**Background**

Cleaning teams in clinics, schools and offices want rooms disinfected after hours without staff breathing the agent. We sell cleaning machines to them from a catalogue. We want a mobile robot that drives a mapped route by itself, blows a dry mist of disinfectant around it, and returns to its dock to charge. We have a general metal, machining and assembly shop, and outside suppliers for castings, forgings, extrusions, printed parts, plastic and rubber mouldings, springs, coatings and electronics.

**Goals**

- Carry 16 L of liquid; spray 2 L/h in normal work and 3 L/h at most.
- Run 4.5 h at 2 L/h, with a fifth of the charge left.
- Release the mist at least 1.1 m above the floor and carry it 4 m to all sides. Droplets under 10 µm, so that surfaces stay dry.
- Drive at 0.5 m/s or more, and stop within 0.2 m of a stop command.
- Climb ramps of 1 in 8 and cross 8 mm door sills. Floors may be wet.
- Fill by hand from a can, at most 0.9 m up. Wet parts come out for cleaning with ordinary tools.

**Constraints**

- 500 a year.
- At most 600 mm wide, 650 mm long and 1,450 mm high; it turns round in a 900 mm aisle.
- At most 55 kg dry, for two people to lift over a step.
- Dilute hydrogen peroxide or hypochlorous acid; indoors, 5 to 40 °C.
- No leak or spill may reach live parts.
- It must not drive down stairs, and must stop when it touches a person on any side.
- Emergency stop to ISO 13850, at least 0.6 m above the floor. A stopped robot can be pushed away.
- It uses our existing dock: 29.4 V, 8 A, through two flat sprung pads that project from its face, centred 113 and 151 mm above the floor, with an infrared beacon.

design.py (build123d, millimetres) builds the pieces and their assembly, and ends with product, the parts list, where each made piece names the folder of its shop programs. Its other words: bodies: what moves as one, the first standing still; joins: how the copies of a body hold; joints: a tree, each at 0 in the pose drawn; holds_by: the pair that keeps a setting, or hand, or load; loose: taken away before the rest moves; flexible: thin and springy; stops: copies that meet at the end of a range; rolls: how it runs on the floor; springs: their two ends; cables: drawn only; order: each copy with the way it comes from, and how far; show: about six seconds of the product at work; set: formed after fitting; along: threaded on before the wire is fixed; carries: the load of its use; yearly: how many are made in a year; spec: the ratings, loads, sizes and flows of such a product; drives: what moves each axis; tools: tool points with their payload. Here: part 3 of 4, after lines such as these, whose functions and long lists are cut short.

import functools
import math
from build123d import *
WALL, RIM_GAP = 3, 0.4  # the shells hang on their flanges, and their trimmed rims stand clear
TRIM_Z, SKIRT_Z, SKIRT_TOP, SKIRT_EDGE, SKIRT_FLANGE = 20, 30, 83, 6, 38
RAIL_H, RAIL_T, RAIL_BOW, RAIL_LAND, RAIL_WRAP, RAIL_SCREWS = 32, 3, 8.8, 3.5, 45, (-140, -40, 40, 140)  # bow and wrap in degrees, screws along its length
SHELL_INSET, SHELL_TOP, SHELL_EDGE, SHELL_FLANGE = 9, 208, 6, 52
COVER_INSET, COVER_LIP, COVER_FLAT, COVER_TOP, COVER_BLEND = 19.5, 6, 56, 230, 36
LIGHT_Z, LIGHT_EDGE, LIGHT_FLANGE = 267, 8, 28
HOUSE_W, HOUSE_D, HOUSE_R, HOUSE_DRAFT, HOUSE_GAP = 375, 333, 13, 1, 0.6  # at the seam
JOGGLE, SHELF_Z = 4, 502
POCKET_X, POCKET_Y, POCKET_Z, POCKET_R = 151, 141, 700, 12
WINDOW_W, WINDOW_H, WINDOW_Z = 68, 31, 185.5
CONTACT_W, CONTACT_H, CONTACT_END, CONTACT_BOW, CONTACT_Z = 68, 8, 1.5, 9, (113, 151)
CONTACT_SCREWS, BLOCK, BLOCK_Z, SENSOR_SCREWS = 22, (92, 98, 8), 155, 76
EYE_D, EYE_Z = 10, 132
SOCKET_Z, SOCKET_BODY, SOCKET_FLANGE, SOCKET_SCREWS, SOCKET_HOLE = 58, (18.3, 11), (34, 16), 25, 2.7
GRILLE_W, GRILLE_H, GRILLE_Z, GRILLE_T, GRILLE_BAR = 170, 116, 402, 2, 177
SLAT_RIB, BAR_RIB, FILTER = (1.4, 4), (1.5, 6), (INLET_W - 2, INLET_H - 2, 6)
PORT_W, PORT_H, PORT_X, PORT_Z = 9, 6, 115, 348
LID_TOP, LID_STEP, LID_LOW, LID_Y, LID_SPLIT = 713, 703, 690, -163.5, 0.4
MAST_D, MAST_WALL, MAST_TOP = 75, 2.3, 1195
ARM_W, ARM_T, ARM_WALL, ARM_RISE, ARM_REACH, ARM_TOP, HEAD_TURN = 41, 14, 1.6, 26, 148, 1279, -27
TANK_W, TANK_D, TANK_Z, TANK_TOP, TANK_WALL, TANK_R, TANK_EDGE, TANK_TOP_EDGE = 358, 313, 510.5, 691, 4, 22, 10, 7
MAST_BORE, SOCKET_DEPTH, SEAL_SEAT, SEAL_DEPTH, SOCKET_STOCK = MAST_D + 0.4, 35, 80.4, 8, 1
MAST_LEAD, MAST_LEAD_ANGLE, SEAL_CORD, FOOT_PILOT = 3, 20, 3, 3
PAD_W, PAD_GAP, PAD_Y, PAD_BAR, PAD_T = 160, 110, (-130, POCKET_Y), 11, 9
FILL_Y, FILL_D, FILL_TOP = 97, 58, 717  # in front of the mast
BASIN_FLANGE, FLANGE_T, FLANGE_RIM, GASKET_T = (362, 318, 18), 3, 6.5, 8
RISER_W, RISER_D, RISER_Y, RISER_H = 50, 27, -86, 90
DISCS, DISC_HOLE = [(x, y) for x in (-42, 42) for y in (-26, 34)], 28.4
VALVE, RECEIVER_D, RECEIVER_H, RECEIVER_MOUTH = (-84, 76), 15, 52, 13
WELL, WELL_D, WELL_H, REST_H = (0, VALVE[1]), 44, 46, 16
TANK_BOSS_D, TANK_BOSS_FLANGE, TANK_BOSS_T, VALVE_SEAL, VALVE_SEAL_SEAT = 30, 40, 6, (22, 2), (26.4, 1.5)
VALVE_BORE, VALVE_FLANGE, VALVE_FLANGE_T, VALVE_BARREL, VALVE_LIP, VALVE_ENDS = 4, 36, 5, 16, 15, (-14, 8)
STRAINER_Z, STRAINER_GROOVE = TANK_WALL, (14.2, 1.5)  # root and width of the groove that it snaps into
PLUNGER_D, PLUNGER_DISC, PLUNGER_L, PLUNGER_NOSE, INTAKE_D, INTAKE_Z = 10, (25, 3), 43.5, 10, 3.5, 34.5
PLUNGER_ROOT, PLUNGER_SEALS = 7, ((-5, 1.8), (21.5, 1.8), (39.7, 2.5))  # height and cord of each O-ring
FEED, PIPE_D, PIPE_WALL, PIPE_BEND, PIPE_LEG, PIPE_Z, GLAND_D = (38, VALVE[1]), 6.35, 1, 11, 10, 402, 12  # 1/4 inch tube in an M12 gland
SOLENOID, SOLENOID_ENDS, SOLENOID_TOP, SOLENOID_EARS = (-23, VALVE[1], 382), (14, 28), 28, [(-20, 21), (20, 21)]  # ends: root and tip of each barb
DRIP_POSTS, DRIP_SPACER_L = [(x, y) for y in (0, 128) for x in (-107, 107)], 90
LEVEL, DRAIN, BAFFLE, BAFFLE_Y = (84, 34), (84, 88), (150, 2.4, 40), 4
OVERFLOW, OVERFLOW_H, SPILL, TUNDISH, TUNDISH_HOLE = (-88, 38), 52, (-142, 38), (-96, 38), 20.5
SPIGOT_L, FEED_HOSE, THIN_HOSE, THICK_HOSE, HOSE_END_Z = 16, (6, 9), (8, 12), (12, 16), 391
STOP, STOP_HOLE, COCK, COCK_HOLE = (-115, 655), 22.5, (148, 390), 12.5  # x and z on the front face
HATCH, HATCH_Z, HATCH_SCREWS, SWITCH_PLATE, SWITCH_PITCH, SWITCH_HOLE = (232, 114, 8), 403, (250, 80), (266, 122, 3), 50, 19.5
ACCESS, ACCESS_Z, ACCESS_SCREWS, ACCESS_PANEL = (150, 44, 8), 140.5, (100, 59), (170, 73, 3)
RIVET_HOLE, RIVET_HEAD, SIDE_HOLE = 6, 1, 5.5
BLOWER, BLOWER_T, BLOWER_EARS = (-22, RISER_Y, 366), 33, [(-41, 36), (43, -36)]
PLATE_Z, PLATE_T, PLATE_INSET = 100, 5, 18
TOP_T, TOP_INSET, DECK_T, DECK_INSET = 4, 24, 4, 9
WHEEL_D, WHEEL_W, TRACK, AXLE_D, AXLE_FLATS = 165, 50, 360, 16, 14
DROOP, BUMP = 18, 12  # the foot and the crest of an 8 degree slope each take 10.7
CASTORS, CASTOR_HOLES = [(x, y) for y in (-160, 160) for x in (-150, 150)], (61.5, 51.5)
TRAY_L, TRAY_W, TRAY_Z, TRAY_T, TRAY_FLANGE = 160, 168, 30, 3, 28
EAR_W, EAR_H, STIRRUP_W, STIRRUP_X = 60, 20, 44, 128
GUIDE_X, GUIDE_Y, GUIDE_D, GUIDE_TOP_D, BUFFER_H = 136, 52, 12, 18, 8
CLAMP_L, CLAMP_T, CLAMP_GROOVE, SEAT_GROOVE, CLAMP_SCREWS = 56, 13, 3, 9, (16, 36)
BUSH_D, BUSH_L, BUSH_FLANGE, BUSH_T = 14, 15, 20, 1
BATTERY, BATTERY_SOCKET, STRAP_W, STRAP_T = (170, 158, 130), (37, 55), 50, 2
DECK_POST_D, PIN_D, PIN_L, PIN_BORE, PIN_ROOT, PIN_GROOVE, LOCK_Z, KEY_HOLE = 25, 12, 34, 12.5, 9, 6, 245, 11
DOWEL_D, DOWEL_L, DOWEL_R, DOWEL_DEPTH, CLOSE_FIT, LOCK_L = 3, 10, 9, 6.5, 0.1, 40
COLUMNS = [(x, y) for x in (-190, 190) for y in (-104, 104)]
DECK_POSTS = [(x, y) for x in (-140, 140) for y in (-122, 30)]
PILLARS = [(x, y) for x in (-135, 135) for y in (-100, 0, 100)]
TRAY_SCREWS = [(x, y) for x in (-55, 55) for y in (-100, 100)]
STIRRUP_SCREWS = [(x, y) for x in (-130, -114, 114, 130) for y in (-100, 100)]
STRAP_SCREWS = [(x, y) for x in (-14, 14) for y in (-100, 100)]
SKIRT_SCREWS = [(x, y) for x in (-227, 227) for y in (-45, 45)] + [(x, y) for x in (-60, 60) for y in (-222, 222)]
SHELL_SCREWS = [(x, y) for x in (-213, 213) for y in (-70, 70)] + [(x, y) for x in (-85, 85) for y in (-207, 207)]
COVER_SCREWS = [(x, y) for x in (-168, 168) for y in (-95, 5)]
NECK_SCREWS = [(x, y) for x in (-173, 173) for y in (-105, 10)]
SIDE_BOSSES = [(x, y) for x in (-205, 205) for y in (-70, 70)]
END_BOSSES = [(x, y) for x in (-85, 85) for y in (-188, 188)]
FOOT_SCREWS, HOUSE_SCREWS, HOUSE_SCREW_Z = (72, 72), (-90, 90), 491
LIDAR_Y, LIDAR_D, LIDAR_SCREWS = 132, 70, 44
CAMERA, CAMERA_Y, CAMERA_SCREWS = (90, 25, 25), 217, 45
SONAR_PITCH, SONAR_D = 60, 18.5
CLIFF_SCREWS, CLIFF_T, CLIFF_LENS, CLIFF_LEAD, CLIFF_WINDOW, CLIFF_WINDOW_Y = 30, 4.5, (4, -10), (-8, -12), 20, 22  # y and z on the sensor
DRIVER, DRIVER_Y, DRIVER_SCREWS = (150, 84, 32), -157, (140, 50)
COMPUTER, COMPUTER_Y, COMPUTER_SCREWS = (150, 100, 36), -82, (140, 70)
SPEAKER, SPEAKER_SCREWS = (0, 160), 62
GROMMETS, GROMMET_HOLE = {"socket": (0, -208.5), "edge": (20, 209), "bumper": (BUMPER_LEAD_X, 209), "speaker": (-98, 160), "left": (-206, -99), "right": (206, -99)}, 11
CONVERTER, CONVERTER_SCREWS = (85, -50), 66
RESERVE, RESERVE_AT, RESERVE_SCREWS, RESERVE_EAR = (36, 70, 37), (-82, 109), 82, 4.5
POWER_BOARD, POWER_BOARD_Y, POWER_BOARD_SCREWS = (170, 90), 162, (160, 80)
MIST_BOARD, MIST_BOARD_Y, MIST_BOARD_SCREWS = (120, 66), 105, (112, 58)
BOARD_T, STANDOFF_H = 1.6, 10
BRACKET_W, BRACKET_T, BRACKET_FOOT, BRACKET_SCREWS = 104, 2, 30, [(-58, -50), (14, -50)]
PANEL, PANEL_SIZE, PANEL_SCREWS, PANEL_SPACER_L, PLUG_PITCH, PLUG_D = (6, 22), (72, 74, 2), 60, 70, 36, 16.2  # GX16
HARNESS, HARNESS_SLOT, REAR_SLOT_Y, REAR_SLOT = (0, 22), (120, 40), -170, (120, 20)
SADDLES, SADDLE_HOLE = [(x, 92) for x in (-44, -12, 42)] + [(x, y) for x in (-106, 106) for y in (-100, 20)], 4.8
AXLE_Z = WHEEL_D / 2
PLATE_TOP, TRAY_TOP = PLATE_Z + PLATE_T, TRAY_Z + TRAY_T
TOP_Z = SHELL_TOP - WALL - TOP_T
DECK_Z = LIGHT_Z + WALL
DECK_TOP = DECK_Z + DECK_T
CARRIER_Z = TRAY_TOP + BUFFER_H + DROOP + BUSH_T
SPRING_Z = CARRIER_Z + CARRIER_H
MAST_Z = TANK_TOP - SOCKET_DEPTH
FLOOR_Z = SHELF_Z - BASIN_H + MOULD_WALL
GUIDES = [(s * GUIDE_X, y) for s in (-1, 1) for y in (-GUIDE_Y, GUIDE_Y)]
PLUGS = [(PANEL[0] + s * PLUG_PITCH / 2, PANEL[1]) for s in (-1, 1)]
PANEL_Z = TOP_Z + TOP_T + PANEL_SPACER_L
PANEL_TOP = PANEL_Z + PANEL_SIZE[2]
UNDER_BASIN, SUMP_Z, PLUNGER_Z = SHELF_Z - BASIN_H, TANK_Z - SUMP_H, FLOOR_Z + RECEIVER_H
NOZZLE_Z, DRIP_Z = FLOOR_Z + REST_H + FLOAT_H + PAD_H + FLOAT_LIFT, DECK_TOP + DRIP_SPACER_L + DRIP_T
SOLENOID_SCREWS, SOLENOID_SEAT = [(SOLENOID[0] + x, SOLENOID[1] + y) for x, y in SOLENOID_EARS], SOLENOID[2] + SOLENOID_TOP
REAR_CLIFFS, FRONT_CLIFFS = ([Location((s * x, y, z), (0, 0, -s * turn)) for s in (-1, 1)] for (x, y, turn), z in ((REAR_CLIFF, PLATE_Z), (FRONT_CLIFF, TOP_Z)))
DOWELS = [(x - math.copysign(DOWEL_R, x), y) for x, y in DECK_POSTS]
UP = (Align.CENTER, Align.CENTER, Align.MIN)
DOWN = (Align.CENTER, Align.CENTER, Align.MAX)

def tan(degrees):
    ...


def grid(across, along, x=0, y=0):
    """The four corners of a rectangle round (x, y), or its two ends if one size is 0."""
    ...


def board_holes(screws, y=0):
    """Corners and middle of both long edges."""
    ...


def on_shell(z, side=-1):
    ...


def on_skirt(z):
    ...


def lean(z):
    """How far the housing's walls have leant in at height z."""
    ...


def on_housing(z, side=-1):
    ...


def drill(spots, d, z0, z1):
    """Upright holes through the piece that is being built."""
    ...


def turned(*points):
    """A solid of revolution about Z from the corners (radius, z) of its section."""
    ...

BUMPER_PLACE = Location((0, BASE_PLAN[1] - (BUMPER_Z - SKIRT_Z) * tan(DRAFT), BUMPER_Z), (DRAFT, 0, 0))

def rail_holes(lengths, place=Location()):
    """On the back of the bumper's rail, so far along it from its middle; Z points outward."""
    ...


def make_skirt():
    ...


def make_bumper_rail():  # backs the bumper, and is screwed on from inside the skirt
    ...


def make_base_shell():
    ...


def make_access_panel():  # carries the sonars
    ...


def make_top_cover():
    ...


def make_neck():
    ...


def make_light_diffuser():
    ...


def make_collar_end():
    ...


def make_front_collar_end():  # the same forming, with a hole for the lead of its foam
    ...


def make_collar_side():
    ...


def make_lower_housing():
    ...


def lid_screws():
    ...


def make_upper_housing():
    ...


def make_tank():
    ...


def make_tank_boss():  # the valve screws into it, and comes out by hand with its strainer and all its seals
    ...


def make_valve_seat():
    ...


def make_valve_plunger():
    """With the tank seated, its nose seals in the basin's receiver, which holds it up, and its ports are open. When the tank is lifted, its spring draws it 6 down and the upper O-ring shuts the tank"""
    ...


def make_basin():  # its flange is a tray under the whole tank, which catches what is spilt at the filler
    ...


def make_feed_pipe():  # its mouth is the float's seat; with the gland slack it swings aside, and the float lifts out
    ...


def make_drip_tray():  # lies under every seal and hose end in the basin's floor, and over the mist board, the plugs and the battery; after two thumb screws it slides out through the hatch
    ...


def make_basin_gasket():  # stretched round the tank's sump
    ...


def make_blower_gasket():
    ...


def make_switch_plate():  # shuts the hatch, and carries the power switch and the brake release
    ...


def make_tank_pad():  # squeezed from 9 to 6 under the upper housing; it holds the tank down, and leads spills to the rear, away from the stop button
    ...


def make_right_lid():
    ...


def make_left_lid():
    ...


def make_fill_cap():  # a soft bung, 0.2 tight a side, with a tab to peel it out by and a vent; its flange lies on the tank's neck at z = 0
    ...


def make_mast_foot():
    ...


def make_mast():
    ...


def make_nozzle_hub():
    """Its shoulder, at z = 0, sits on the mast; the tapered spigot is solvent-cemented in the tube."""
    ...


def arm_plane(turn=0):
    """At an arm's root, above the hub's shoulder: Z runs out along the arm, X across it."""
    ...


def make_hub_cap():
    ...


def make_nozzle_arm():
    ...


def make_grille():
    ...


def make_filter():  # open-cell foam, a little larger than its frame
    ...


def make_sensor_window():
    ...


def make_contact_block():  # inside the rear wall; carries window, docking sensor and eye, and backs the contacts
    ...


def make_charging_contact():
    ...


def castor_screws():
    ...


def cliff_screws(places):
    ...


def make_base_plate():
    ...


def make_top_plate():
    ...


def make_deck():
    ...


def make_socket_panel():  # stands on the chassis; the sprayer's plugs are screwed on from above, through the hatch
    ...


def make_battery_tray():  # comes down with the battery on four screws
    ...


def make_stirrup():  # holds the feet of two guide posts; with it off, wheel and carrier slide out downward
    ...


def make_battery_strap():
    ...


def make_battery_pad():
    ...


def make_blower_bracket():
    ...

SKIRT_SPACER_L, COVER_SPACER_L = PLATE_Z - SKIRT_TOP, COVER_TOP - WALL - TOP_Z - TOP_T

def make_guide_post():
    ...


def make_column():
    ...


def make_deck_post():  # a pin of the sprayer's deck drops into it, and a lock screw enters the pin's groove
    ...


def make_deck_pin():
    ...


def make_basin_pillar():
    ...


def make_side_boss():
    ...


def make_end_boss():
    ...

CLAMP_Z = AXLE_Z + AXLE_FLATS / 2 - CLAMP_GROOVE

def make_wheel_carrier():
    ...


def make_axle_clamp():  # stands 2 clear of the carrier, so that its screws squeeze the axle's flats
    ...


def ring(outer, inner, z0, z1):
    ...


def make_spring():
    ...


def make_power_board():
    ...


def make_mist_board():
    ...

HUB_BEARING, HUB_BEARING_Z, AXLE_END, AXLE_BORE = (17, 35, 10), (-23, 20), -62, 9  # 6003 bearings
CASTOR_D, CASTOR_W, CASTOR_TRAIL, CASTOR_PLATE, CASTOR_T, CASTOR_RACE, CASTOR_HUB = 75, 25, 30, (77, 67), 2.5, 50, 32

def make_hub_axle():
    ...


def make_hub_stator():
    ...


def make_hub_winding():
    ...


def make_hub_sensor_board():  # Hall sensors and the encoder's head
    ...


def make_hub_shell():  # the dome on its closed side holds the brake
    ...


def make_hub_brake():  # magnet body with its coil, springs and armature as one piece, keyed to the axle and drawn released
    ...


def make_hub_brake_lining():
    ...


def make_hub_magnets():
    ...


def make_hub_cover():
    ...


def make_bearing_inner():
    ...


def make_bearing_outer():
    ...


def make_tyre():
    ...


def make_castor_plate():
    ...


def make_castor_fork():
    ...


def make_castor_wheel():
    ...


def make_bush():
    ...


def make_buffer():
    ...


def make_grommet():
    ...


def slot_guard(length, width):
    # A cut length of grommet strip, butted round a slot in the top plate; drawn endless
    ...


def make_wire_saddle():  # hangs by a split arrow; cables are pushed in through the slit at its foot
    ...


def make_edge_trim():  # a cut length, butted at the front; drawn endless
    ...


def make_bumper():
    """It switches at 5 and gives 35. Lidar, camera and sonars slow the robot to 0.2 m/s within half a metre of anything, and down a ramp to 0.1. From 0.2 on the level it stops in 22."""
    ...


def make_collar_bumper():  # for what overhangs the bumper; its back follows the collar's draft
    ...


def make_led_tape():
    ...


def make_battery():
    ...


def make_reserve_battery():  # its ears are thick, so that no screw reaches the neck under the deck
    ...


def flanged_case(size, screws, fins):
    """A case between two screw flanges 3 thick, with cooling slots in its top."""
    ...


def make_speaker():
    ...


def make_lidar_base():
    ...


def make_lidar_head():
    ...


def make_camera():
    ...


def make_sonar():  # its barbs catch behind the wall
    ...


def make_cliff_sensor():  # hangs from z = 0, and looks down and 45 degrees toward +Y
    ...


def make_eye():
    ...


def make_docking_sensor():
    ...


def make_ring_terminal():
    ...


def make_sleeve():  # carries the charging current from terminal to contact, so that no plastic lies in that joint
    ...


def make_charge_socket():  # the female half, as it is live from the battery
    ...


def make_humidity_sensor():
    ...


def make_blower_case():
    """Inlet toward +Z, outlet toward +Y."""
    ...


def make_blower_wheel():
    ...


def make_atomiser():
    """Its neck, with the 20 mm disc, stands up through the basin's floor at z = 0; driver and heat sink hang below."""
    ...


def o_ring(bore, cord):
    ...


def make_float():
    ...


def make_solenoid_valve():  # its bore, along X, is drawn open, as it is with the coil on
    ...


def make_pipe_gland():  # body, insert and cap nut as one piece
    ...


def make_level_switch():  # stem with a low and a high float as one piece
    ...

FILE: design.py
def make_valve_spring():  # 0.3 N/mm, 8 N as fitted
    return ring(20, 18, 0, SUMP_Z - TANK_BOSS_T - VALVE_FLANGE_T - PLUNGER_Z - PLUNGER_DISC[1])


def make_strainer():  # the mesh in its windows is left out
    r, bead, width = VALVE_LIP / 2 + 0.05, STRAINER_GROOVE[0] / 2 + 0.08, STRAINER_GROOVE[1] - 0.1
    with BuildPart() as thimble:
        add(turned((r, 0), (8.6, 0), (8.6, 24), (0, 24), (0, 23), (r, 23), (r, width), (bead, width), (bead, width - 0.4)))
        with Locations((0, 0, 13)):
            with PolarLocations(8, 4):
                Box(6, 9, 16, mode=Mode.SUBTRACT)
    return thimble.part


def make_stop_body():
    return turned((0, -13), (11, -13), (11, 0), (14.75, 0), (14.75, 10), (13.75, 11), (9.2, 11), (9.2, 5), (0, 5))


def make_stop_head():
    with BuildPart() as head:
        with Locations((0, 0, 20)):
            Cylinder(20, 19, align=UP)
        fillet(head.edges().group_by(Axis.Z)[-1], 9.5)
        with Locations((0, 0, 10)):
            Cylinder(9.05, 12, align=UP)
    return head.part


def make_stop_contacts():
    with BuildPart() as contacts:
        with Locations((0, 0, -13)):
            Box(29.5, 29.5, 6, align=DOWN)
            with GridLocations(10, 0, 2, 1):
                Box(9.7, 38, 34, align=DOWN)
    return contacts.part


def make_power_switch():  # body and button as one piece
    return turned((0, -36), (7, -36), (7, -22), (9.5, -22), (9.5, 0), (11, 0), (10.2, 1.8), (7.2, 1.8), (7, 1.2), (0, 1.2))


def make_drain_cock():  # one piece with its handle, which is shut in use, and an open bore
    with BuildPart() as cock:
        add(turned((2.5, -28), (3.8, -28), (4.4, -24), (4.4, -14), (6, -14), (6, 0), (9, 0), (9, 18), (4.5, 18), (4.5, 28), (2.5, 28)))
        with Locations((0, 10, 9)):
            Box(22, 5, 6)
    return cock.part


def hose(size, *corners, bend=30):
    """Starts upright, at the first corner."""
    with BuildPart() as tube:
        with BuildLine():
            FilletPolyline(*corners, radius=bend) if len(corners) > 2 else Line(*corners)
        with BuildSketch(Plane(corners[0])):
            Circle(size[1] / 2)
            Circle(size[0] / 2, mode=Mode.SUBTRACT)
        sweep()
    return tube.part


def feed_hose(at, top):
    """From a spigot or the feed pipe, down and onto the nearer barb of the solenoid valve."""
    x, y, z = SOLENOID
    return hose(FEED_HOSE, (*at, top), (*at, z), (x + math.copysign(SOLENOID_ENDS[0] + 1, at[0] - x), y, z), bend=20)


def make_inlet_hose():
    return feed_hose(VALVE, UNDER_BASIN - 2)


def make_outlet_hose():
    return feed_hose(FEED, PIPE_Z + 11)


def make_drain_hose():
    x, z = COCK[0], COCK[1] - 0.4
    return hose(THIN_HOSE, (*DRAIN, UNDER_BASIN - 2), (*DRAIN, 379), (x, 127, z), (x, HOUSE_D / 2 - lean(COCK[1]) - 15, z), bend=22)


def make_overflow_hose():
    return hose(THICK_HOSE, (*OVERFLOW, UNDER_BASIN - 2), (*OVERFLOW, HOSE_END_Z))


def make_spill_hose():
    end = (OVERFLOW[0] - 11, OVERFLOW[1])
    return hose(THIN_HOSE, (*SPILL, SHELF_Z - WALL - 2), (*SPILL, 380), (*end, 336), (*end, 305))


def make_floor_hose():
    return hose(THICK_HOSE, (*TUNDISH, TOP_Z - 10), (*TUNDISH, TRAY_Z - 4))


def make_duckbill():  # pushed into the overflow hose, whose end is at z = 0; its lips, drawn shut, keep the mist in
    with BuildPart() as valve:
        add(turned((4.5, 12), (5.8, 12), (6.3, 9), (6.3, 0), (7.5, 0), (7.5, -20), (0, -20), (0, -8), (4.5, -2)))
        with BuildSketch(Plane.XZ):
            Polygon((-8, 12), (-8, -4), (-1, -20), (1, -20), (8, -4), (8, 12), align=None)
        extrude(amount=8, both=True, mode=Mode.INTERSECT)
    return valve.part


def make_tundish():  # its shoulder lies on a plate at z = 0; the deck's one hangs free in the top plate's, and lifts out with the sprayer
    return turned((4.7, -24), (6, -24), (6.6, -19), (6.4, -18.5), (6.4, -10), (10, -10), (10, 0), (13, 0), (13, 3), (22, 15), (22, 55), (20, 55), (20, 16), (4.7, -2))


def make_hose_clip(d):  # a thin nylon band that springs open, and is pinched shut round the hose by hand
    with BuildPart() as clip:
        add(ring(d + 2.4, d - 0.06, 0, 6))
        with Locations((d / 2 + 2, 0, 0)):  # its ratchet
            Box(3, 5, 6, align=UP)
    return clip.part


def make_deck_socket():  # GX16; its flange bears on the panel at z = 0
    return turned((0, -1), (6.6, -1), (6.6, -11.5), (8, -11.5), (8, 0), (9.5, 0), (9.5, 2.5), (8, 2.5), (8, 7.5), (4.8, 7.5), (4.8, 12), (0, 12))


def make_deck_plug():  # body and ring as one piece
    return turned((0, 0), (6.45, 0), (6.45, -10.5), (8, -10.5), (8, -3.5), (9.5, -3.5), (9.5, -14), (8.5, -14), (8.5, -28), (5.5, -31), (5.5, -39), (0, -39))


def make_rivet_nut():  # as set: its neck is folded to a collar behind the wall
    back = -WALL - 0.02
    return turned((2.35, RIVET_HEAD), (4.5, RIVET_HEAD), (4.5, 0), (2.95, 0), (2.95, back), (3.9, back), (3.9, back - 1), (2.95, back - 1), (2.95, -8), (2, -8), (2, -3.5), (2.35, -3.5))


def nut(d, flats, height):
    with BuildPart() as hexagon:
        with BuildSketch():
            RegularPolygon(flats / 2, 6, major_radius=False)
            Circle(d / 2, mode=Mode.SUBTRACT)
        extrude(amount=height)
    return hexagon.part


def hex_standoff(d, flats, length, depth):
    """A stud 6 long under z = 0, and a tapped hole in its top."""
    with BuildPart() as standoff:
        with BuildSketch():
            RegularPolygon(flats / 2, 6, major_radius=False)
        extrude(amount=length)
        Cylinder(d / 2, 6, align=DOWN)
        drill([(0, 0)], d, length - depth, length)
    return standoff.part


def screw(d, length, head, height, key, domed=True):
    with BuildPart() as bolt:
        top = [(head / 2, 0.15 * height), (0.45 * head, 0.45 * height), (0.28 * head, height)] if domed else [(head / 2, 0.9 * height), (0.45 * head, height)]
        add(turned((0, -length), (0.38 * d, -length), (d / 2, 0.12 * d - length), (d / 2, 0), (head / 2, 0), *top, (0, height)))
        with BuildSketch(Plane.XY.offset(height)):
            RegularPolygon(key / 2, 6, major_radius=False)
        extrude(amount=-0.55 * height, mode=Mode.SUBTRACT)
    return bolt.part


def button_screw(d, length):
    return screw(d, length, *{3: (5.7, 1.65, 2), 4: (7.6, 2.2, 2.5), 5: (9.5, 2.75, 3), 6: (10.5, 3.3, 4)}[d])


def cap_screw(d, length):
    return screw(d, length, {2.5: 4.5, 5: 8.5, 6: 10, 8: 13}[d], d, {2.5: 2, 5: 4, 6: 5, 8: 6}[d], domed=False)


def make_guide_screw():
    with BuildPart() as bolt:
        add(button_screw(6, 12))
        Cylinder(6.8, 1.2, align=UP)  # its flange
    return bolt.part


def make_thumb_screw():
    return turned((0, -8), (1.5, -8), (2, -7.5), (2, 0), (7.6, 0), (8, 0.4), (8, 3.1), (7.6, 3.5), (0, 3.5))


def tapping_screw(length):
    return screw(2.9, length, 5.5, 2.4, 2)


def above(spots, z):
    return [Location((x, y, z)) for x, y in spots]


def below(spots, z):
    """Upside down, as for a screw that goes in from underneath."""
    return [Location((x, y, z), (180, 0, 0)) for x, y in spots]


def on_wall(plane, x=0, out=0, inward=False):
    """On a wall, at the product's x, and so far out from its outer face."""
    return plane.location * Location((x * plane.x_dir.X, 0, out), (180 * inward, 0, 0))


WHEELS = [Plane((s * TRACK / 2, 0, AXLE_Z), (0, s, 0), (s, 0, 0)).location for s in (-1, 1)]
CARRIERS = grid(2 * GUIDE_X, 0)
CONTACT_SPOTS = [(x, z) for z in CONTACT_Z for x, _ in grid(CONTACT_SCREWS, 0)]
BLOCK_BACK = -WALL - BLOCK[2]
BLOWER_PLACE = Plane(BLOWER, (1, 0, 0), (0, -1, 0)).location
STOP_PLACE = on_wall(on_housing(STOP[1], 1), STOP[0])
POST_PLACES = [Location((x, y, TOP_Z + TOP_T), (0, 0, 180 * (x < 0))) for x, y in DECK_POSTS]
THIN_CLIPS = [Location((*DRAIN, UNDER_BASIN - 9), (0, 0, 180)), Location((COCK[0], HOUSE_D / 2 - lean(COCK[1]) - 16, COCK[1] - 0.4), (90, 0, 180)), Location((*SPILL, SHELF_Z - WALL - 9))]
THICK_CLIPS = [Location((*OVERFLOW, UNDER_BASIN - 9), (0, 0, 90)), Location((*TUNDISH, TOP_Z - 17.5), (0, 0, 90))]
FEED_CLIPS = [Location((*VALVE, UNDER_BASIN - 9), (0, 0, 90)), *[Pos(SOLENOID) * Rot(0, 90 * s, 90) * Pos(0, 0, SOLENOID_ENDS[0] + 2) for s in (-1, 1)], Location((*FEED, PIPE_Z + 3), (0, 0, 90))]
SWITCH_WALL, ACCESS_WALL, COVER_FACE = on_housing(HATCH_Z, 1), on_shell(ACCESS_Z, 1), RIVET_HEAD + WALL
SWITCHES, SONARS = ([on_wall(wall, x, COVER_FACE) for x, _ in grid(pitch, 0)] for wall, pitch in ((SWITCH_WALL, SWITCH_PITCH), (ACCESS_WALL, SONAR_PITCH)))
POWER_SPOTS, MIST_SPOTS = board_holes(POWER_BOARD_SCREWS, POWER_BOARD_Y), board_holes(MIST_BOARD_SCREWS, MIST_BOARD_Y)


def on_front(wall, screws, z, out):
    """At the four screws of a cover on a front wall, so far out from that wall."""
    return [on_wall(wall(level, 1), x, out) for x, level in grid(*screws, y=z)]


def on_sides(out):
    """At the four screws that hold the upper housing, so far out from its outer face."""
    x = HOUSE_W / 2 - lean(HOUSE_SCREW_Z)
    return [Plane((s * x, y, HOUSE_SCREW_Z), (0, 1, 0), (s, 0, tan(HOUSE_DRAFT))).location * Pos(0, 0, out) for s in (-1, 1) for y in HOUSE_SCREWS]


if __name__ == "__main__":
    castor_plate, castor_fork, castor_wheel = make_castor_plate(), make_castor_fork(), make_castor_wheel()
    axle, stator, winding, hall = make_hub_axle(), make_hub_stator(), make_hub_winding(), make_hub_sensor_board()
    hub_shell, magnets, hub_cover, tyre = make_hub_shell(), make_hub_magnets(), make_hub_cover(), make_tyre()
    inner_ring, outer_ring = make_bearing_inner(), make_bearing_outer()
    carrier, clamp, bush, buffer, guide, spring = make_wheel_carrier(), make_axle_clamp(), make_bush(), make_buffer(), make_guide_post(), make_spring()
    column, deck_post, pillar, side_boss, end_boss = make_column(), make_deck_post(), make_basin_pillar(), make_side_boss(), make_end_boss()
    skirt_spacer, cover_spacer, panel_spacer, drip_spacer = (hex_standoff(4, 7, length, 9) for length in (SKIRT_SPACER_L, COVER_SPACER_L, PANEL_SPACER_L, DRIP_SPACER_L))
    standoff, rivet_nut, dowel, guide_screw = hex_standoff(3, 5.5, STANDOFF_H, 6), make_rivet_nut(), ring(DOWEL_D + 0.04, DOWEL_D - 1.2, 0, DOWEL_L), make_guide_screw()

    brake, lining, cliff_sensor, push_switch, switch_nut = make_hub_brake(), make_hub_brake_lining(), make_cliff_sensor(), make_power_switch(), nut(19, 22, 3)
    collar_end, collar_side, arm = make_collar_end(), make_collar_side(), make_nozzle_arm()
    contact, terminal, sonar, atomiser, grommet = make_charging_contact(), make_ring_terminal(), make_sonar(), make_atomiser(), make_grommet()
    disc_seal, disc_nut, deck_socket, deck_plug, socket_nut = o_ring(30.4, 2.5), nut(28, 34, 5), make_deck_socket(), make_deck_plug(), nut(16, 18, 2)
    stirrup, pin, saddle, sleeve, thin_clip, thick_clip = make_stirrup(), make_deck_pin(), make_wire_saddle(), make_sleeve(), make_hose_clip(THIN_HOSE[1]), make_hose_clip(THICK_HOSE[1])
    m8x10, m6x30, m2x8, lock_screw, m4_nut, m2_nut = cap_screw(8, 10), cap_screw(6, 30), cap_screw(2.5, 8), cap_screw(5, LOCK_L), nut(4, 7, 3.2), nut(2.5, 5, 2)
    m6x16, m5x16, m5x8, m4x16, m4x14, m4x10, m4x8 = (button_screw(*size) for size in ((6, 16), (5, 16), (5, 8), (4, 16), (4, 14), (4, 10), (4, 8)))
    m3x16, m3x8, m3x6, short_tapper, long_tapper = button_screw(3, 16), button_screw(3, 8), button_screw(3, 6), tapping_screw(9.5), tapping_screw(22)
    tundish, tundish_nut, feed_clip, plunger_seal = make_tundish(), nut(20, 24, 5), make_hose_clip(FEED_HOSE[1]), o_ring(6.9, PLUNGER_SEALS[0][1])
    m4x6, thumb_screw = button_screw(4, 6), make_thumb_screw()
    top = TOP_Z + TOP_T

    assembly = Compound(children=[
        Pos(0, 0, PLATE_Z) * make_base_plate(),  # Base plate-1
        Pos(0, 0, TRAY_Z) * make_battery_tray(),  # Battery tray-1
        *[Rot(0, 0, turn) * Pos(STIRRUP_X, 0, TRAY_Z) * stirrup for turn in (180, 0)],  # Stirrup
        Pos(0, 0, TOP_Z) * make_top_plate(),  # Top plate-1
        *[at * column for at in above(COLUMNS, PLATE_TOP)],  # Column
        *[at * deck_post for at in POST_PLACES],  # Deck post
        *[at * pin for at in above(DECK_POSTS, DECK_Z - PIN_L)],  # Deck pin
        *[at * Location((PIN_ROOT / 2 + LOCK_L, 0, LOCK_Z - top), (0, 90, 0)) * lock_screw for at in POST_PLACES],  # Lock screw
        *[at * dowel for at in above(DOWELS, top + DOWEL_DEPTH - DOWEL_L)],  # Dowel
        *[at * castor_plate for at in above(CASTORS, PLATE_Z)],  # Castor plate
        *[at * castor_fork for at in above(CASTORS, PLATE_Z)],  # Castor fork
        *[Location((x, y - CASTOR_TRAIL, CASTOR_D / 2), (0, 90, 0)) * castor_wheel for x, y in CASTORS],  # Castor wheel
        *[at * m8x10 for at in below(castor_screws(), PLATE_Z - CASTOR_T)],  # Castor screw
        *[at * m6x16 for at in below(COLUMNS, PLATE_Z) + below(GUIDES, TRAY_Z) + below(DECK_POSTS, TOP_Z) + above(COLUMNS, top) + above(DECK_POSTS, DECK_TOP)],  # Frame screw
        *[at * guide_screw for at in above(GUIDES, top)],  # Guide screw
        *[at * m5x8 for at in below(TRAY_SCREWS + STIRRUP_SCREWS, PLATE_Z - TRAY_T) + above(STRAP_SCREWS, PLATE_TOP + STRAP_T)],  # Tray screw
        *[at * guide for at in above(GUIDES, TRAY_TOP)],  # Guide post
        *[at * buffer for at in above(GUIDES, TRAY_TOP) + above(GUIDES, SPRING_Z + BUSH_T + BUMP)],  # Buffer
        *[at * spring for at in above(GUIDES, SPRING_Z)],  # Wheel spring
        *[at * carrier for at in above(CARRIERS, CARRIER_Z)],  # Wheel carrier
        *[at * bush for at in above(GUIDES, SPRING_Z) + below(GUIDES, CARRIER_Z)],  # Bush
        *[at * clamp for at in above(CARRIERS, CLAMP_Z)],  # Axle clamp
        *[at * m6x30 for x, y in CARRIERS for at in above(grid(*CLAMP_SCREWS, x, y), CLAMP_Z + CLAMP_T)],  # Clamp screw
        *[at * axle for at in WHEELS],  # Hub axle
        *[at * stator for at in WHEELS],  # Hub stator
        *[at * winding for at in WHEELS],  # Hub winding
        *[at * hall for at in WHEELS],  # Hub encoder board
        *[at * brake for at in WHEELS],  # Hub brake
        *[at * lining for at in WHEELS],  # Hub brake lining
        *[at * Pos(0, 0, z) * inner_ring for at in WHEELS for z in HUB_BEARING_Z],  # Hub bearing inner ring
        *[at * Pos(0, 0, z) * outer_ring for at in WHEELS for z in HUB_BEARING_Z],  # Hub bearing outer ring
        *[at * hub_shell for at in WHEELS],  # Hub shell
        *[at * magnets for at in WHEELS],  # Hub magnets
        *[at * hub_cover for at in WHEELS],  # Hub cover
        *[at * tyre for at in WHEELS],  # Tyre
        Pos(0, 0, TRAY_TOP) * make_battery(),  # Battery-1
        Pos(0, 0, TRAY_TOP + BATTERY[2] - 1) * make_battery_pad(),  # Battery pad-1
        Pos(0, 0, PLATE_TOP) * make_battery_strap(),  # Battery strap-1
        Pos(0, DRIVER_Y, PLATE_TOP) * flanged_case(DRIVER, DRIVER_SCREWS, 12),  # Servo driver-1
        Pos(0, POWER_BOARD_Y, PLATE_TOP + STANDOFF_H) * make_power_board(),  # Power board-1
        Pos(0, COMPUTER_Y, top) * flanged_case(COMPUTER, COMPUTER_SCREWS, 10),  # Computer-1
        Pos(0, LIDAR_Y, top) * make_lidar_base(),  # Lidar base-1
        Pos(0, LIDAR_Y, top) * make_lidar_head(),  # Lidar head-1
        Pos(0, CAMERA_Y, TOP_Z) * make_camera(),  # Depth camera-1
        Location((*SPEAKER, PLATE_Z), (180, 0, 0)) * make_speaker(),  # Speaker-1
        *[at * cliff_sensor for at in REAR_CLIFFS + FRONT_CLIFFS],  # Cliff sensor
        *[at * grommet for at in above(GROMMETS.values(), PLATE_Z)],  # Grommet
        Pos(*HARNESS, TOP_Z) * slot_guard(*HARNESS_SLOT),  # Front slot guard-1
        Pos(0, REAR_SLOT_Y, TOP_Z) * slot_guard(*REAR_SLOT),  # Rear slot guard-1
        *[at * saddle for at in above(SADDLES, TOP_Z)],  # Wire saddle
        Location() * make_skirt(),  # Skirt-1
        Location() * make_edge_trim(),  # Edge trim-1
        BUMPER_PLACE * make_bumper_rail(),  # Bumper rail-1
        BUMPER_PLACE * make_bumper(),  # Bumper-1
        *[on_wall(hole, 0, -WALL, True) * m4x6 for hole in rail_holes(RAIL_SCREWS, BUMPER_PLACE)],  # Rail screw
        *[at * skirt_spacer for at in below(SKIRT_SCREWS, PLATE_Z)],  # Skirt spacer
        on_wall(on_skirt(SOCKET_Z)) * make_charge_socket(),  # Charge socket-1
        *[on_wall(on_skirt(SOCKET_Z), x, 2) * m2x8 for x, _ in grid(SOCKET_SCREWS, 0)],  # Socket screw
        *[on_wall(on_skirt(SOCKET_Z), x, -WALL, True) * Rot(0, 0, 30) * m2_nut for x, _ in grid(SOCKET_SCREWS, 0)],  # Socket nut
        Location() * make_base_shell(),  # Base shell-1
        on_wall(on_shell(BLOCK_Z), 0, BLOCK_BACK) * make_contact_block(),  # Contact block-1
        on_wall(on_shell(WINDOW_Z), 0, -WALL) * make_sensor_window(),  # Sensor window-1
        on_wall(on_shell(WINDOW_Z - 1), 0, BLOCK_BACK) * make_docking_sensor(),  # Docking sensor-1
        on_wall(on_shell(EYE_Z)) * make_eye(),  # Infrared eye-1
        *[on_wall(on_shell(z)) * contact for z in CONTACT_Z],  # Charging contact
        *[on_wall(on_shell(z), x, BLOCK_BACK, True) * Rot(0, 0, 180) * terminal for x, z in CONTACT_SPOTS if x > 0],  # Ring terminal
        *[on_wall(on_shell(z), x, BLOCK_BACK) * sleeve for x, z in CONTACT_SPOTS if x > 0],  # Contact sleeve
        *[on_wall(on_shell(z), x, BLOCK_BACK - 0.8 * (x > 0), True) * m3x16 for x, z in CONTACT_SPOTS],  # Contact screw
        on_wall(ACCESS_WALL, 0, RIVET_HEAD) * make_access_panel(),  # Access panel-1
        *[at * sonar for at in SONARS],  # Sonar
        Location() * make_top_cover(),  # Top cover-1
        *[at * cover_spacer for at in above(COVER_SCREWS, top)],  # Cover spacer
        *[at * m4x10 for at in below(SKIRT_SCREWS, SKIRT_TOP - WALL)],  # Skirt screw
        *[at * m4x10 for at in above(COVER_SCREWS, COVER_TOP)],  # Cover screw
        Location() * make_neck(),  # Neck-1
        Pos(0, 0, DECK_Z) * make_deck(),  # Deck-1
        Pos(0, 0, DECK_Z + 0.8) * make_led_tape(),  # LED tape-1
        Location() * make_light_diffuser(),  # Light diffuser-1
        Location() * collar_end,  # Collar end-1
        Location() * make_front_collar_end(),  # Front collar end-1
        Location() * make_collar_bumper(),  # Collar bumper-1
        *[Rot(0, 0, turn) * collar_side for turn in (180, 0)],  # Collar side
        *[at * side_boss for at in above(SIDE_BOSSES, DECK_TOP)],  # Side boss
        *[at * end_boss for at in above(END_BOSSES, DECK_TOP)],  # End boss
        *[at * m4x16 for at in below(SIDE_BOSSES + END_BOSSES, LIGHT_Z)],  # Collar screw
        *[at * m4x14 for at in on_sides(0) + on_front(on_housing, HATCH_SCREWS, HATCH_Z, COVER_FACE) + on_front(on_shell, ACCESS_SCREWS, ACCESS_Z, COVER_FACE)],  # Housing screw
        *[at * pillar for at in above(PILLARS, DECK_TOP)],  # Basin pillar
        *[at * m5x16 for at in below(PILLARS, DECK_Z) + above(PILLARS, SHELF_Z + FLANGE_T)],  # Pillar screw
        *[at * panel_spacer for at in above(grid(0, PANEL_SCREWS, *PANEL), top)],  # Panel spacer
        Pos(*PANEL, PANEL_Z) * make_socket_panel(),  # Socket panel-1
        below(PLUGS, PANEL_Z)[0] * deck_socket,  # Power socket-1
        below(PLUGS, PANEL_Z)[1] * deck_socket,  # Signal socket-1
        *[at * socket_nut for at in above(PLUGS, PANEL_TOP)],  # Deck socket nut
        below(PLUGS, PANEL_Z + 1)[0] * deck_plug,  # Power plug-1
        below(PLUGS, PANEL_Z + 1)[1] * deck_plug,  # Signal plug-1
        Pos(0, MIST_BOARD_Y, DECK_TOP + STANDOFF_H) * make_mist_board(),  # Mist board-1
        *[at * standoff for at in above(POWER_SPOTS, PLATE_TOP) + above(MIST_SPOTS, DECK_TOP)],  # Standoff
        *[at * m3x6 for at in above(POWER_SPOTS, PLATE_TOP + STANDOFF_H + BOARD_T) + above(MIST_SPOTS, DECK_TOP + STANDOFF_H + BOARD_T)],  # Board screw
        Location((*CONVERTER, DECK_TOP), (0, 0, 90)) * flanged_case((CONVERTER_SCREWS + 10, 74, 32), (CONVERTER_SCREWS, 0), 5),  # Converter-1
        Pos(*RESERVE_AT, DECK_TOP) * make_reserve_battery(),  # Reserve battery-1
        Pos(BLOWER[0], 0, DECK_TOP) * make_blower_bracket(),  # Blower bracket-1
        BLOWER_PLACE * make_blower_case(),  # Blower case-1
        BLOWER_PLACE * make_blower_wheel(),  # Blower wheel-1
        Pos(0, RISER_Y, UNDER_BASIN - GASKET_T) * make_blower_gasket(),  # Blower gasket-1
        *[BLOWER_PLACE * Pos(x, y, 2 - BLOWER_T / 2) * m4_nut for x, y in BLOWER_EARS],  # Blower nut
        *[BLOWER_PLACE * Location((x, y, -BLOWER_T / 2 - BRACKET_T), (180, 0, 0)) * m4x8 for x, y in BLOWER_EARS],  # Unit screw
        *[at * m4x8 for at in above(grid(*DRIVER_SCREWS, y=DRIVER_Y), PLATE_TOP + 3) + above(grid(*COMPUTER_SCREWS, y=COMPUTER_Y), top + 3) + below(grid(SPEAKER_SCREWS, 0, *SPEAKER), PLATE_Z - 3)],  # Unit screw
        *[at * m4x8 for at in above(BRACKET_SCREWS, DECK_TOP + BRACKET_T) + above(grid(0, CONVERTER_SCREWS, *CONVERTER), DECK_TOP + 3) + above(grid(0, PANEL_SCREWS, *PANEL), PANEL_TOP) + above(grid(0, RESERVE_SCREWS, *RESERVE_AT), DECK_TOP + RESERVE_EAR)],  # Unit screw
        *[at * m4x8 for at in above(SHELL_SCREWS, SHELL_TOP) + below(NECK_SCREWS, DECK_Z - WALL)],  # Shell screw
        *[at * m3x8 for at in below(grid(LIDAR_SCREWS, LIDAR_SCREWS, y=LIDAR_Y), TOP_Z) + above(grid(CAMERA_SCREWS, 0, y=CAMERA_Y), top)],  # Sensor screw
        *[at * m3x8 for at in below(cliff_screws(REAR_CLIFFS), PLATE_Z - CLIFF_T) + below(cliff_screws(FRONT_CLIFFS), TOP_Z - CLIFF_T)],  # Sensor screw
        Location() * make_lower_housing(),  # Lower housing-1
        *[at * rivet_nut for at in on_sides(-JOGGLE) + on_front(on_housing, HATCH_SCREWS, HATCH_Z, 0) + on_front(on_shell, ACCESS_SCREWS, ACCESS_Z, 0)],  # Rivet nut
        on_wall(on_housing(GRILLE_Z)) * make_grille(),  # Grille-1
        on_wall(on_housing(GRILLE_Z), 0, -BAR_RIB[1] - FILTER[2]) * make_filter(),  # Air filter-1
        on_wall(on_housing(PORT_Z), PORT_X, -WALL) * make_humidity_sensor(),  # Humidity sensor-1
        on_wall(SWITCH_WALL, 0, RIVET_HEAD) * make_switch_plate(),  # Switch plate-1
        STOP_PLACE * make_stop_body(),  # Stop button body-1
        STOP_PLACE * make_stop_head(),  # Stop button head-1
        STOP_PLACE * make_stop_contacts(),  # Stop button contacts-1
        on_wall(on_housing(STOP[1], 1), STOP[0], -WALL, True) * nut(22, 27, 6),  # Stop button nut-1
        SWITCHES[0] * push_switch,  # Power switch-1
        SWITCHES[1] * push_switch,  # Brake release-1
        *[at * Location((0, 0, -SWITCH_PLATE[2]), (180, 0, 0)) * switch_nut for at in SWITCHES],  # Power switch nut
        on_wall(on_housing(COCK[1], 1), COCK[0]) * make_drain_cock(),  # Drain cock-1
        on_wall(on_housing(COCK[1], 1), COCK[0], -WALL, True) * nut(12, 17, 4),  # Drain cock nut-1
        Location() * make_drain_hose(),  # Drain hose-1
        Location() * make_overflow_hose(),  # Overflow hose-1
        Pos(*OVERFLOW, HOSE_END_Z) * make_duckbill(),  # Duckbill valve-1
        Location() * make_spill_hose(),  # Spill hose-1
        *[at * tundish for at in above([TUNDISH], top) + above([OVERFLOW], DECK_TOP)],  # Tundish
        *[at * tundish_nut for at in below([TUNDISH], TOP_Z) + below([OVERFLOW], DECK_Z)],  # Tundish nut
        Location() * make_drip_tray(),  # Drip tray-1
        *[at * drip_spacer for at in above(DRIP_POSTS, DECK_TOP)],  # Drip tray spacer
        *[at * thumb_screw for at in above(DRIP_POSTS[2:], DRIP_Z)],  # Thumb screw
        Location() * make_floor_hose(),  # Floor hose-1
        *[at * thin_clip for at in THIN_CLIPS],  # Hose clip
        *[at * thick_clip for at in THICK_CLIPS],  # Wide hose clip
        Location() * make_basin(),  # Basin-1
        *[at * atomiser for at in above(DISCS, UNDER_BASIN)],  # Atomiser
        *[at * disc_seal for at in above(DISCS, UNDER_BASIN - 1)],  # Atomiser seal
        *[at * disc_nut for at in above(DISCS, FLOOR_Z)],  # Atomiser nut
        Pos(*LEVEL, FLOOR_Z) * make_level_switch(),  # Level switch-1
        Location((*LEVEL, UNDER_BASIN), (180, 0, 0)) * nut(8, 12, 4),  # Level switch nut-1
        Pos(*WELL, FLOOR_Z + REST_H) * make_float(),  # Float-1
        Pos(*FEED, PIPE_Z) * make_feed_pipe(),  # Feed pipe-1
        Pos(*FEED, FLOOR_Z) * make_pipe_gland(),  # Pipe gland-1
        Location((*FEED, UNDER_BASIN), (180, 0, 0)) * nut(GLAND_D, 17, 4),  # Pipe gland nut-1
        Pos(SOLENOID) * make_solenoid_valve(),  # Solenoid valve-1
        *[at * short_tapper for at in below(SOLENOID_SCREWS, SOLENOID_SEAT - 2)],  # Solenoid screw
        Location() * make_inlet_hose(),  # Inlet hose-1
        Location() * make_outlet_hose(),  # Outlet hose-1
        *[at * feed_clip for at in FEED_CLIPS],  # Small hose clip
        Pos(0, 0, (SHELF_Z + FLANGE_T + TANK_Z - GASKET_T) / 2) * make_basin_gasket(),  # Basin gasket-1
        Location() * make_tank(),  # Tank-1
        Pos(*VALVE, SUMP_Z) * make_tank_boss(),  # Tank boss-1
        Pos(*VALVE, SUMP_Z - TANK_BOSS_T + VALVE_SEAL_SEAT[1] / 2) * o_ring(*VALVE_SEAL),  # Valve seal-1
        Pos(*VALVE, SUMP_Z) * make_valve_seat(),  # Valve seat-1
        Pos(*VALVE, PLUNGER_Z) * make_valve_plunger(),  # Valve plunger-1
        Pos(*VALVE, PLUNGER_Z + PLUNGER_DISC[1]) * make_valve_spring(),  # Valve spring-1
        *[Pos(*VALVE, PLUNGER_Z + z) * plunger_seal for z, _ in PLUNGER_SEALS[1::-1]],  # Plunger seal
        Pos(*VALVE, PLUNGER_Z + PLUNGER_SEALS[2][0]) * o_ring(6.9, PLUNGER_SEALS[2][1]),  # Shut-off seal-1
        Pos(*VALVE, SUMP_Z + STRAINER_Z) * make_strainer(),  # Strainer-1
        Pos(0, 0, TANK_TOP - SEAL_DEPTH + SEAL_CORD / 2) * o_ring(MAST_D - 0.2, SEAL_CORD),  # Mast seal-1
        Pos(0, 0, (TANK_TOP + POCKET_Z - WALL - PAD_T) / 2) * make_tank_pad(),  # Tank pad-1
        Location() * make_upper_housing(),  # Upper housing-1
        Location() * make_right_lid(),  # Right lid-1
        Location() * make_left_lid(),  # Left lid-1
        *[at * short_tapper for at in below(lid_screws(), POCKET_Z - WALL) + [on_wall(on_shell(WINDOW_Z - 1), x, BLOCK_BACK - 2, True) for x, _ in grid(SENSOR_SCREWS, 0)]],  # Lid screw
        Pos(0, FILL_Y, FILL_TOP) * make_fill_cap(),  # Fill cap-1
        Pos(0, 0, LID_TOP) * make_mast_foot(),  # Mast foot-1
        *[at * long_tapper for at in below(grid(*FOOT_SCREWS), POCKET_Z - WALL)],  # Foot screw
        Pos(0, 0, MAST_Z) * make_mast(),  # Mast-1
        Pos(0, 0, MAST_TOP) * make_nozzle_hub(),  # Nozzle hub-1
        Location((0, 0, MAST_TOP), (0, 0, HEAD_TURN)) * make_hub_cap(),  # Hub cap-1
        *[Pos(0, 0, MAST_TOP) * arm_plane(HEAD_TURN + turn).location * arm for turn in range(0, 360, 90)],  # Nozzle arm
    ])


def each(name, *numbers):
    return [f"{name}-{n}" for n in numbers]


def run(name, first, last):
    return each(name, *range(first, last + 1))


def made(name, material, finish, *threads):
    return {name: {"folder": name.lower().replace(" ", "_"), "material": material, "finish": finish, **({"threads": list(threads)} if threads else {})}}


def bought(what, material, finish, grams, *threads):
    return {"bought": what, "material": material, "finish": finish, "grams": grams, **({"threads": list(threads)} if threads else {})}


def thread(male, d, pitch, z0, z1, x=0, y=0):
    return {"male": male, "d": d, "pitch": pitch, "from": [x, y, z0], "to": [x, y, z1]}


def put(copies, way=None, travel=60):
    copies = [copies] if isinstance(copies, str) else copies
    return {"put": copies, **({"from": list(way), "travel": travel} if way else {})}


def group(name, *steps):
    return {"group": name, "steps": list(steps)}


ABOVE, BELOW = (0, 0, 1), (0, 0, -1)
SHELL_OUT, SHELL_IN, NOSE_OUT = tuple(on_shell(0).z_dir), tuple(-on_shell(0).z_dir), tuple(on_shell(0, 1).z_dir)
REAR_OUT, REAR_IN, FRONT_OUT, FRONT_IN = (tuple(way * on_housing(0, side).z_dir) for side in (-1, 1) for way in (1, -1))
WHITE, BLACK, POWDER = "#e6e8ea plastic", "black plastic", "black paint"
HUB = "6.5 inch brushless hub servo wheel, 24 V 160 W, 8 N m rated, 15 peak, Hall sensors, 1400-line encoder and spring-applied brake 5 N m, 10 W"
CASTOR = "plate castor with double ball race and 75 mm polyurethane wheel, 75 kg"
LIDAR = "360 degree lidar with brushless motor, 12 V 4 W, 20 m, 10 Hz"
BLOWER_UNIT = "radial blower fan with brushless motor, 97 x 33, 24 V 9 W, works to 30 V, 45 m3/h"
STOP_UNIT = "latching mushroom emergency stop switch for a 22 mm hole, 2 NC in a splash-proof block, 10 A"
PLUG_PINS = ("Power", 4), ("Signal", 8)
SIDES, CORNERS = ("left", "right"), ("rear left", "rear right", "front left", "front right")


def hub_fixed(k):
    return [f"{name}-{k}" for name in ("Hub axle", "Hub stator", "Hub winding", "Hub encoder board", "Hub brake")] + run("Hub bearing inner ring", 2 * k - 1, 2 * k)


def hub_turning(k):
    return [f"{name}-{k}" for name in ("Hub shell", "Hub magnets", "Hub cover", "Hub brake lining", "Tyre")] + run("Hub bearing outer ring", 2 * k - 1, 2 * k)


def suspension(k):
    """The left (1) or right (2) wheel module: built aside, slid up its posts against the springs, and shut in by its stirrup."""
    a, b, out, side = 2 * k - 1, 2 * k, 2 * k - 3, SIDES[k - 1]
    module = group(f"{side} suspension", put(f"Wheel carrier-{k}"), put(each("Bush", a, b), ABOVE, 20), put(each("Bush", a + 4, b + 4), BELOW, 20),
                   put(hub_fixed(k) + hub_turning(k), (out, 0, 0), 45), put(f"Axle clamp-{k}", ABOVE, 20), put(run("Clamp screw", 4 * k - 3, 4 * k), ABOVE, 40))
    return [module, put(each("Wheel spring", a, b), BELOW, 175), put(f"@{side} suspension", BELOW, 170), put(each("Buffer", a, b), BELOW, 15),
            {"put": [f"Stirrup-{k}"], "path": [[0, 0, -5], [-out * 36, 0, -5], [-out * 36, 0, -105]]},
            put(run("Tray screw", 4 * k + 1, 4 * k + 4), BELOW, 20), put(each("Frame screw", a + 4, b + 4), BELOW, 25)]


def by_hand(copy, how):
    return {"put": [copy], "in_place": how}


chassis_steps = [
    put("Base plate-1"),
    put(run("Grommet", 1, len(GROMMETS)), ABOVE, 15), put("Speaker-1", BELOW, 20), put(run("Unit screw", 11, 12), BELOW, 20),
    put(run("Cliff sensor", 1, 2), BELOW, 20), put(run("Sensor screw", 7, 10), BELOW, 20),
    *[put([f"Castor {part}-{k}" for part in ("plate", "fork", "wheel")], BELOW, 30) for k in (1, 2, 3, 4)],
    put(run("Castor screw", 1, 16), BELOW, 110),
    put(run("Column", 1, 4), ABOVE, 20), put(run("Frame screw", 1, 4), BELOW, 25),
    group("strap", put("Battery strap-1"), put("Battery pad-1", BELOW, 70)), put("@strap", ABOVE, 110), put(run("Tray screw", 13, 16), ABOVE, 20),
    put("Servo driver-1", ABOVE, 110), put(run("Unit screw", 3, 6), ABOVE, 20),

    put(run("Standoff", 1, 6), ABOVE, 15), put("Power board-1", ABOVE, 100), put(run("Board screw", 1, 6), ABOVE, 15),
    group("top", put("Top plate-1"), put(["Front slot guard-1", "Rear slot guard-1"], ABOVE, 15), put(run("Wire saddle", 1, len(SADDLES)), BELOW, 15),
          *[step for k in (1, 2, 3, 4) for step in (group(f"post {k}", put(f"Deck post-{k}"), put(f"Dowel-{k}", BELOW, 12)), put(f"@post {k}", ABOVE, 20))], put(run("Frame screw", 9, 12), BELOW, 25),
          put("Tundish-1", ABOVE, 30), put("Tundish nut-1", BELOW, 25), put(run("Panel spacer", 1, 2), ABOVE, 15),
          group("sockets", put("Socket panel-1"), put(["Power socket-1", "Signal socket-1"], BELOW, 20), put(run("Deck socket nut", 1, 2), ABOVE, 15)), put("@sockets", ABOVE, 20), put(run("Unit screw", 17, 18), ABOVE, 20),
          put(run("Guide post", 1, 4), BELOW, 20), put(run("Guide screw", 1, 4), ABOVE, 25), put(run("Buffer", 5, 8), BELOW, 95),
          put(["Lidar base-1", "Lidar head-1"], ABOVE, 20), put(run("Sensor screw", 1, 4), BELOW, 15), put("Depth camera-1", BELOW, 20), put(run("Sensor screw", 5, 6), ABOVE, 15),
          put(run("Cliff sensor", 3, 4), BELOW, 20), put(run("Sensor screw", 11, 14), BELOW, 20), put("Computer-1", ABOVE, 70), put(run("Unit screw", 7, 10), ABOVE, 20)),
    put("@top", ABOVE, 175), put(run("Frame screw", 13, 16), ABOVE, 25),
    *suspension(1), *suspension(2),
    put("Floor hose-1", BELOW, 170), by_hand("Wide hose clip-2", "opened"),
    group("skirt", put("Skirt-1"), put("Edge trim-1", BELOW, 20), put("Charge socket-1", SHELL_OUT, 20), put(run("Socket nut", 1, 2), SHELL_IN, 15), put(run("Socket screw", 1, 2), SHELL_OUT, 15),
          group("bumper", put("Bumper rail-1"), put("Bumper-1", NOSE_OUT, 60)), put("@bumper", NOSE_OUT, 60),
          *[put(f"Rail screw-{k}", -hole.z_dir, 15) for k, hole in enumerate(rail_holes(RAIL_SCREWS, BUMPER_PLACE), 1)]),
    put(run("Skirt spacer", 1, 8), BELOW, 110), {"put": ["@skirt"], "path": [[0, 0, -4], [0, -16, -8], [0, -13, -12], [0, 0, -70]]}, put(run("Skirt screw", 1, 8), BELOW, 40),
    group("shell", put("Base shell-1"), put("Contact block-1", SHELL_IN, 20), put(run("Charging contact", 1, 2), SHELL_OUT, 20), put(run("Contact sleeve", 1, 2), SHELL_IN, 15),
          put(run("Ring terminal", 1, 2), SHELL_IN, 15), put(run("Contact screw", 1, 4), SHELL_IN, 25), put("Sensor window-1", SHELL_OUT, 15), put("Infrared eye-1", SHELL_OUT, 25),
          put("Docking sensor-1", SHELL_IN, 20), put(run("Lid screw", 9, 10), SHELL_IN, 20), put(run("Rivet nut", 9, 12), NOSE_OUT, 15)),
    put("@shell", ABOVE, 200), put(run("Shell screw", 1, 8), ABOVE, 20),
    group("access panel", put("Access panel-1"), put(run("Sonar", 1, 2), NOSE_OUT, 30)), put("@access panel", NOSE_OUT, 30), put(run("Housing screw", 9, 12), NOSE_OUT, 25),
    put(run("Cover spacer", 1, 4), ABOVE, 20), put("Top cover-1", ABOVE, 90), put(run("Cover screw", 1, 4), ABOVE, 40),
    group("battery", put("Battery tray-1"), put("Battery-1", ABOVE, 75)), put("@battery", BELOW, 175), put(run("Tray screw", 1, 4), BELOW, 20),
]
sprayer_steps = [
    put("Deck-1"), put(run("Basin pillar", 1, 6), ABOVE, 20), put(run("Pillar screw", 1, 6), BELOW, 25), put(run("Deck pin", 1, 4), BELOW, 20), put(run("Frame screw", 17, 20), ABOVE, 25),
    put(run("Standoff", 7, 12), ABOVE, 15), put("Mist board-1", ABOVE, 30), put(run("Board screw", 7, 12), ABOVE, 15), put("Converter-1", ABOVE, 40), put(run("Unit screw", 15, 16), ABOVE, 20),
    put("Reserve battery-1", ABOVE, 45), put(run("Unit screw", 19, 20), ABOVE, 20),
    group("blower", put("Blower bracket-1"), put(["Blower case-1", "Blower wheel-1"], (0, -1, 0), 30), put(run("Blower nut", 1, 2), (0, -1, 0), 35), put(run("Unit screw", 1, 2), (0, 1, 0), 20),
          put("Blower gasket-1", ABOVE, 15)),
    put("@blower", ABOVE, 40), put(run("Unit screw", 13, 14), ABOVE, 20),
    put("Tundish-2", ABOVE, 30), put("Tundish nut-2", BELOW, 25), put(run("Drip tray spacer", 1, 4), ABOVE, 15),
    put("LED tape-1", BELOW, 20), put("Light diffuser-1", BELOW, 50), put("Neck-1", BELOW, 50), put(run("Shell screw", 9, 12), BELOW, 20),
    put(run("Side boss", 1, 4) + run("End boss", 1, 4), ABOVE, 20), put(run("Collar screw", 1, 8), BELOW, 25),  # the deck places the bosses, and the collar is bonded on them there
    put(["Collar end-1", "Front collar end-1"], ABOVE, 110), put(run("Collar side", 1, 2), ABOVE, 110), put("Collar bumper-1", (0, 1, 0), 60),
    group("lower housing", put("Lower housing-1"), put(each("Rivet nut", 1, 2), (-1, 0, tan(HOUSE_DRAFT)), 15), put(each("Rivet nut", 3, 4), (1, 0, tan(HOUSE_DRAFT)), 15),
          put(run("Rivet nut", 5, 8), FRONT_OUT, 15), put("Humidity sensor-1", REAR_IN, 15), put("Drain cock-1", FRONT_OUT, 40), put("Drain cock nut-1", FRONT_IN, 35)),
    put("@lower housing", ABOVE, 240),
    group("basin", put("Basin-1"), put(run("Atomiser seal", 1, 4), BELOW, 10), put(run("Atomiser", 1, 4), BELOW, 20), put(run("Atomiser nut", 1, 4), ABOVE, 90),
          put("Level switch-1", ABOVE, 105), put("Level switch nut-1", BELOW, 25), put("Float-1", ABOVE, 75),
          group("feed pipe", put("Feed pipe-1"), put("Pipe gland-1", BELOW, 45)), put("@feed pipe", ABOVE, 120), put("Pipe gland nut-1", BELOW, 25),
          put("Solenoid valve-1", BELOW, 20), put(run("Solenoid screw", 1, 2), BELOW, 40),
          by_hand("Inlet hose-1", "threaded"), by_hand("Outlet hose-1", "threaded"), *[by_hand(clip, "opened") for clip in run("Small hose clip", 1, 4)],
          put("Overflow hose-1", BELOW, 20), by_hand("Wide hose clip-1", "opened"), put("Duckbill valve-1", BELOW, 20)),
    put("@basin", ABOVE, 280), put(run("Pillar screw", 7, 12), ABOVE, 25),
    # Through the open hatch: the two thin hoses with their clips, and every lead of the basin
    by_hand("Drain hose-1", "threaded"), by_hand("Spill hose-1", "threaded"), *[by_hand(clip, "opened") for clip in run("Hose clip", 1, 3)],
]
valve_steps = [put("Valve seat-1"), group("plunger", put("Valve plunger-1"), put("Plunger seal-1", ABOVE, 25), put("Plunger seal-2", BELOW, 10), put("Valve spring-1", ABOVE, 45)), put("@plunger", BELOW, 45),
               put("Shut-off seal-1", ABOVE, 10), put("Strainer-1", ABOVE, 25), put("Valve seal-1", ABOVE, 40)]
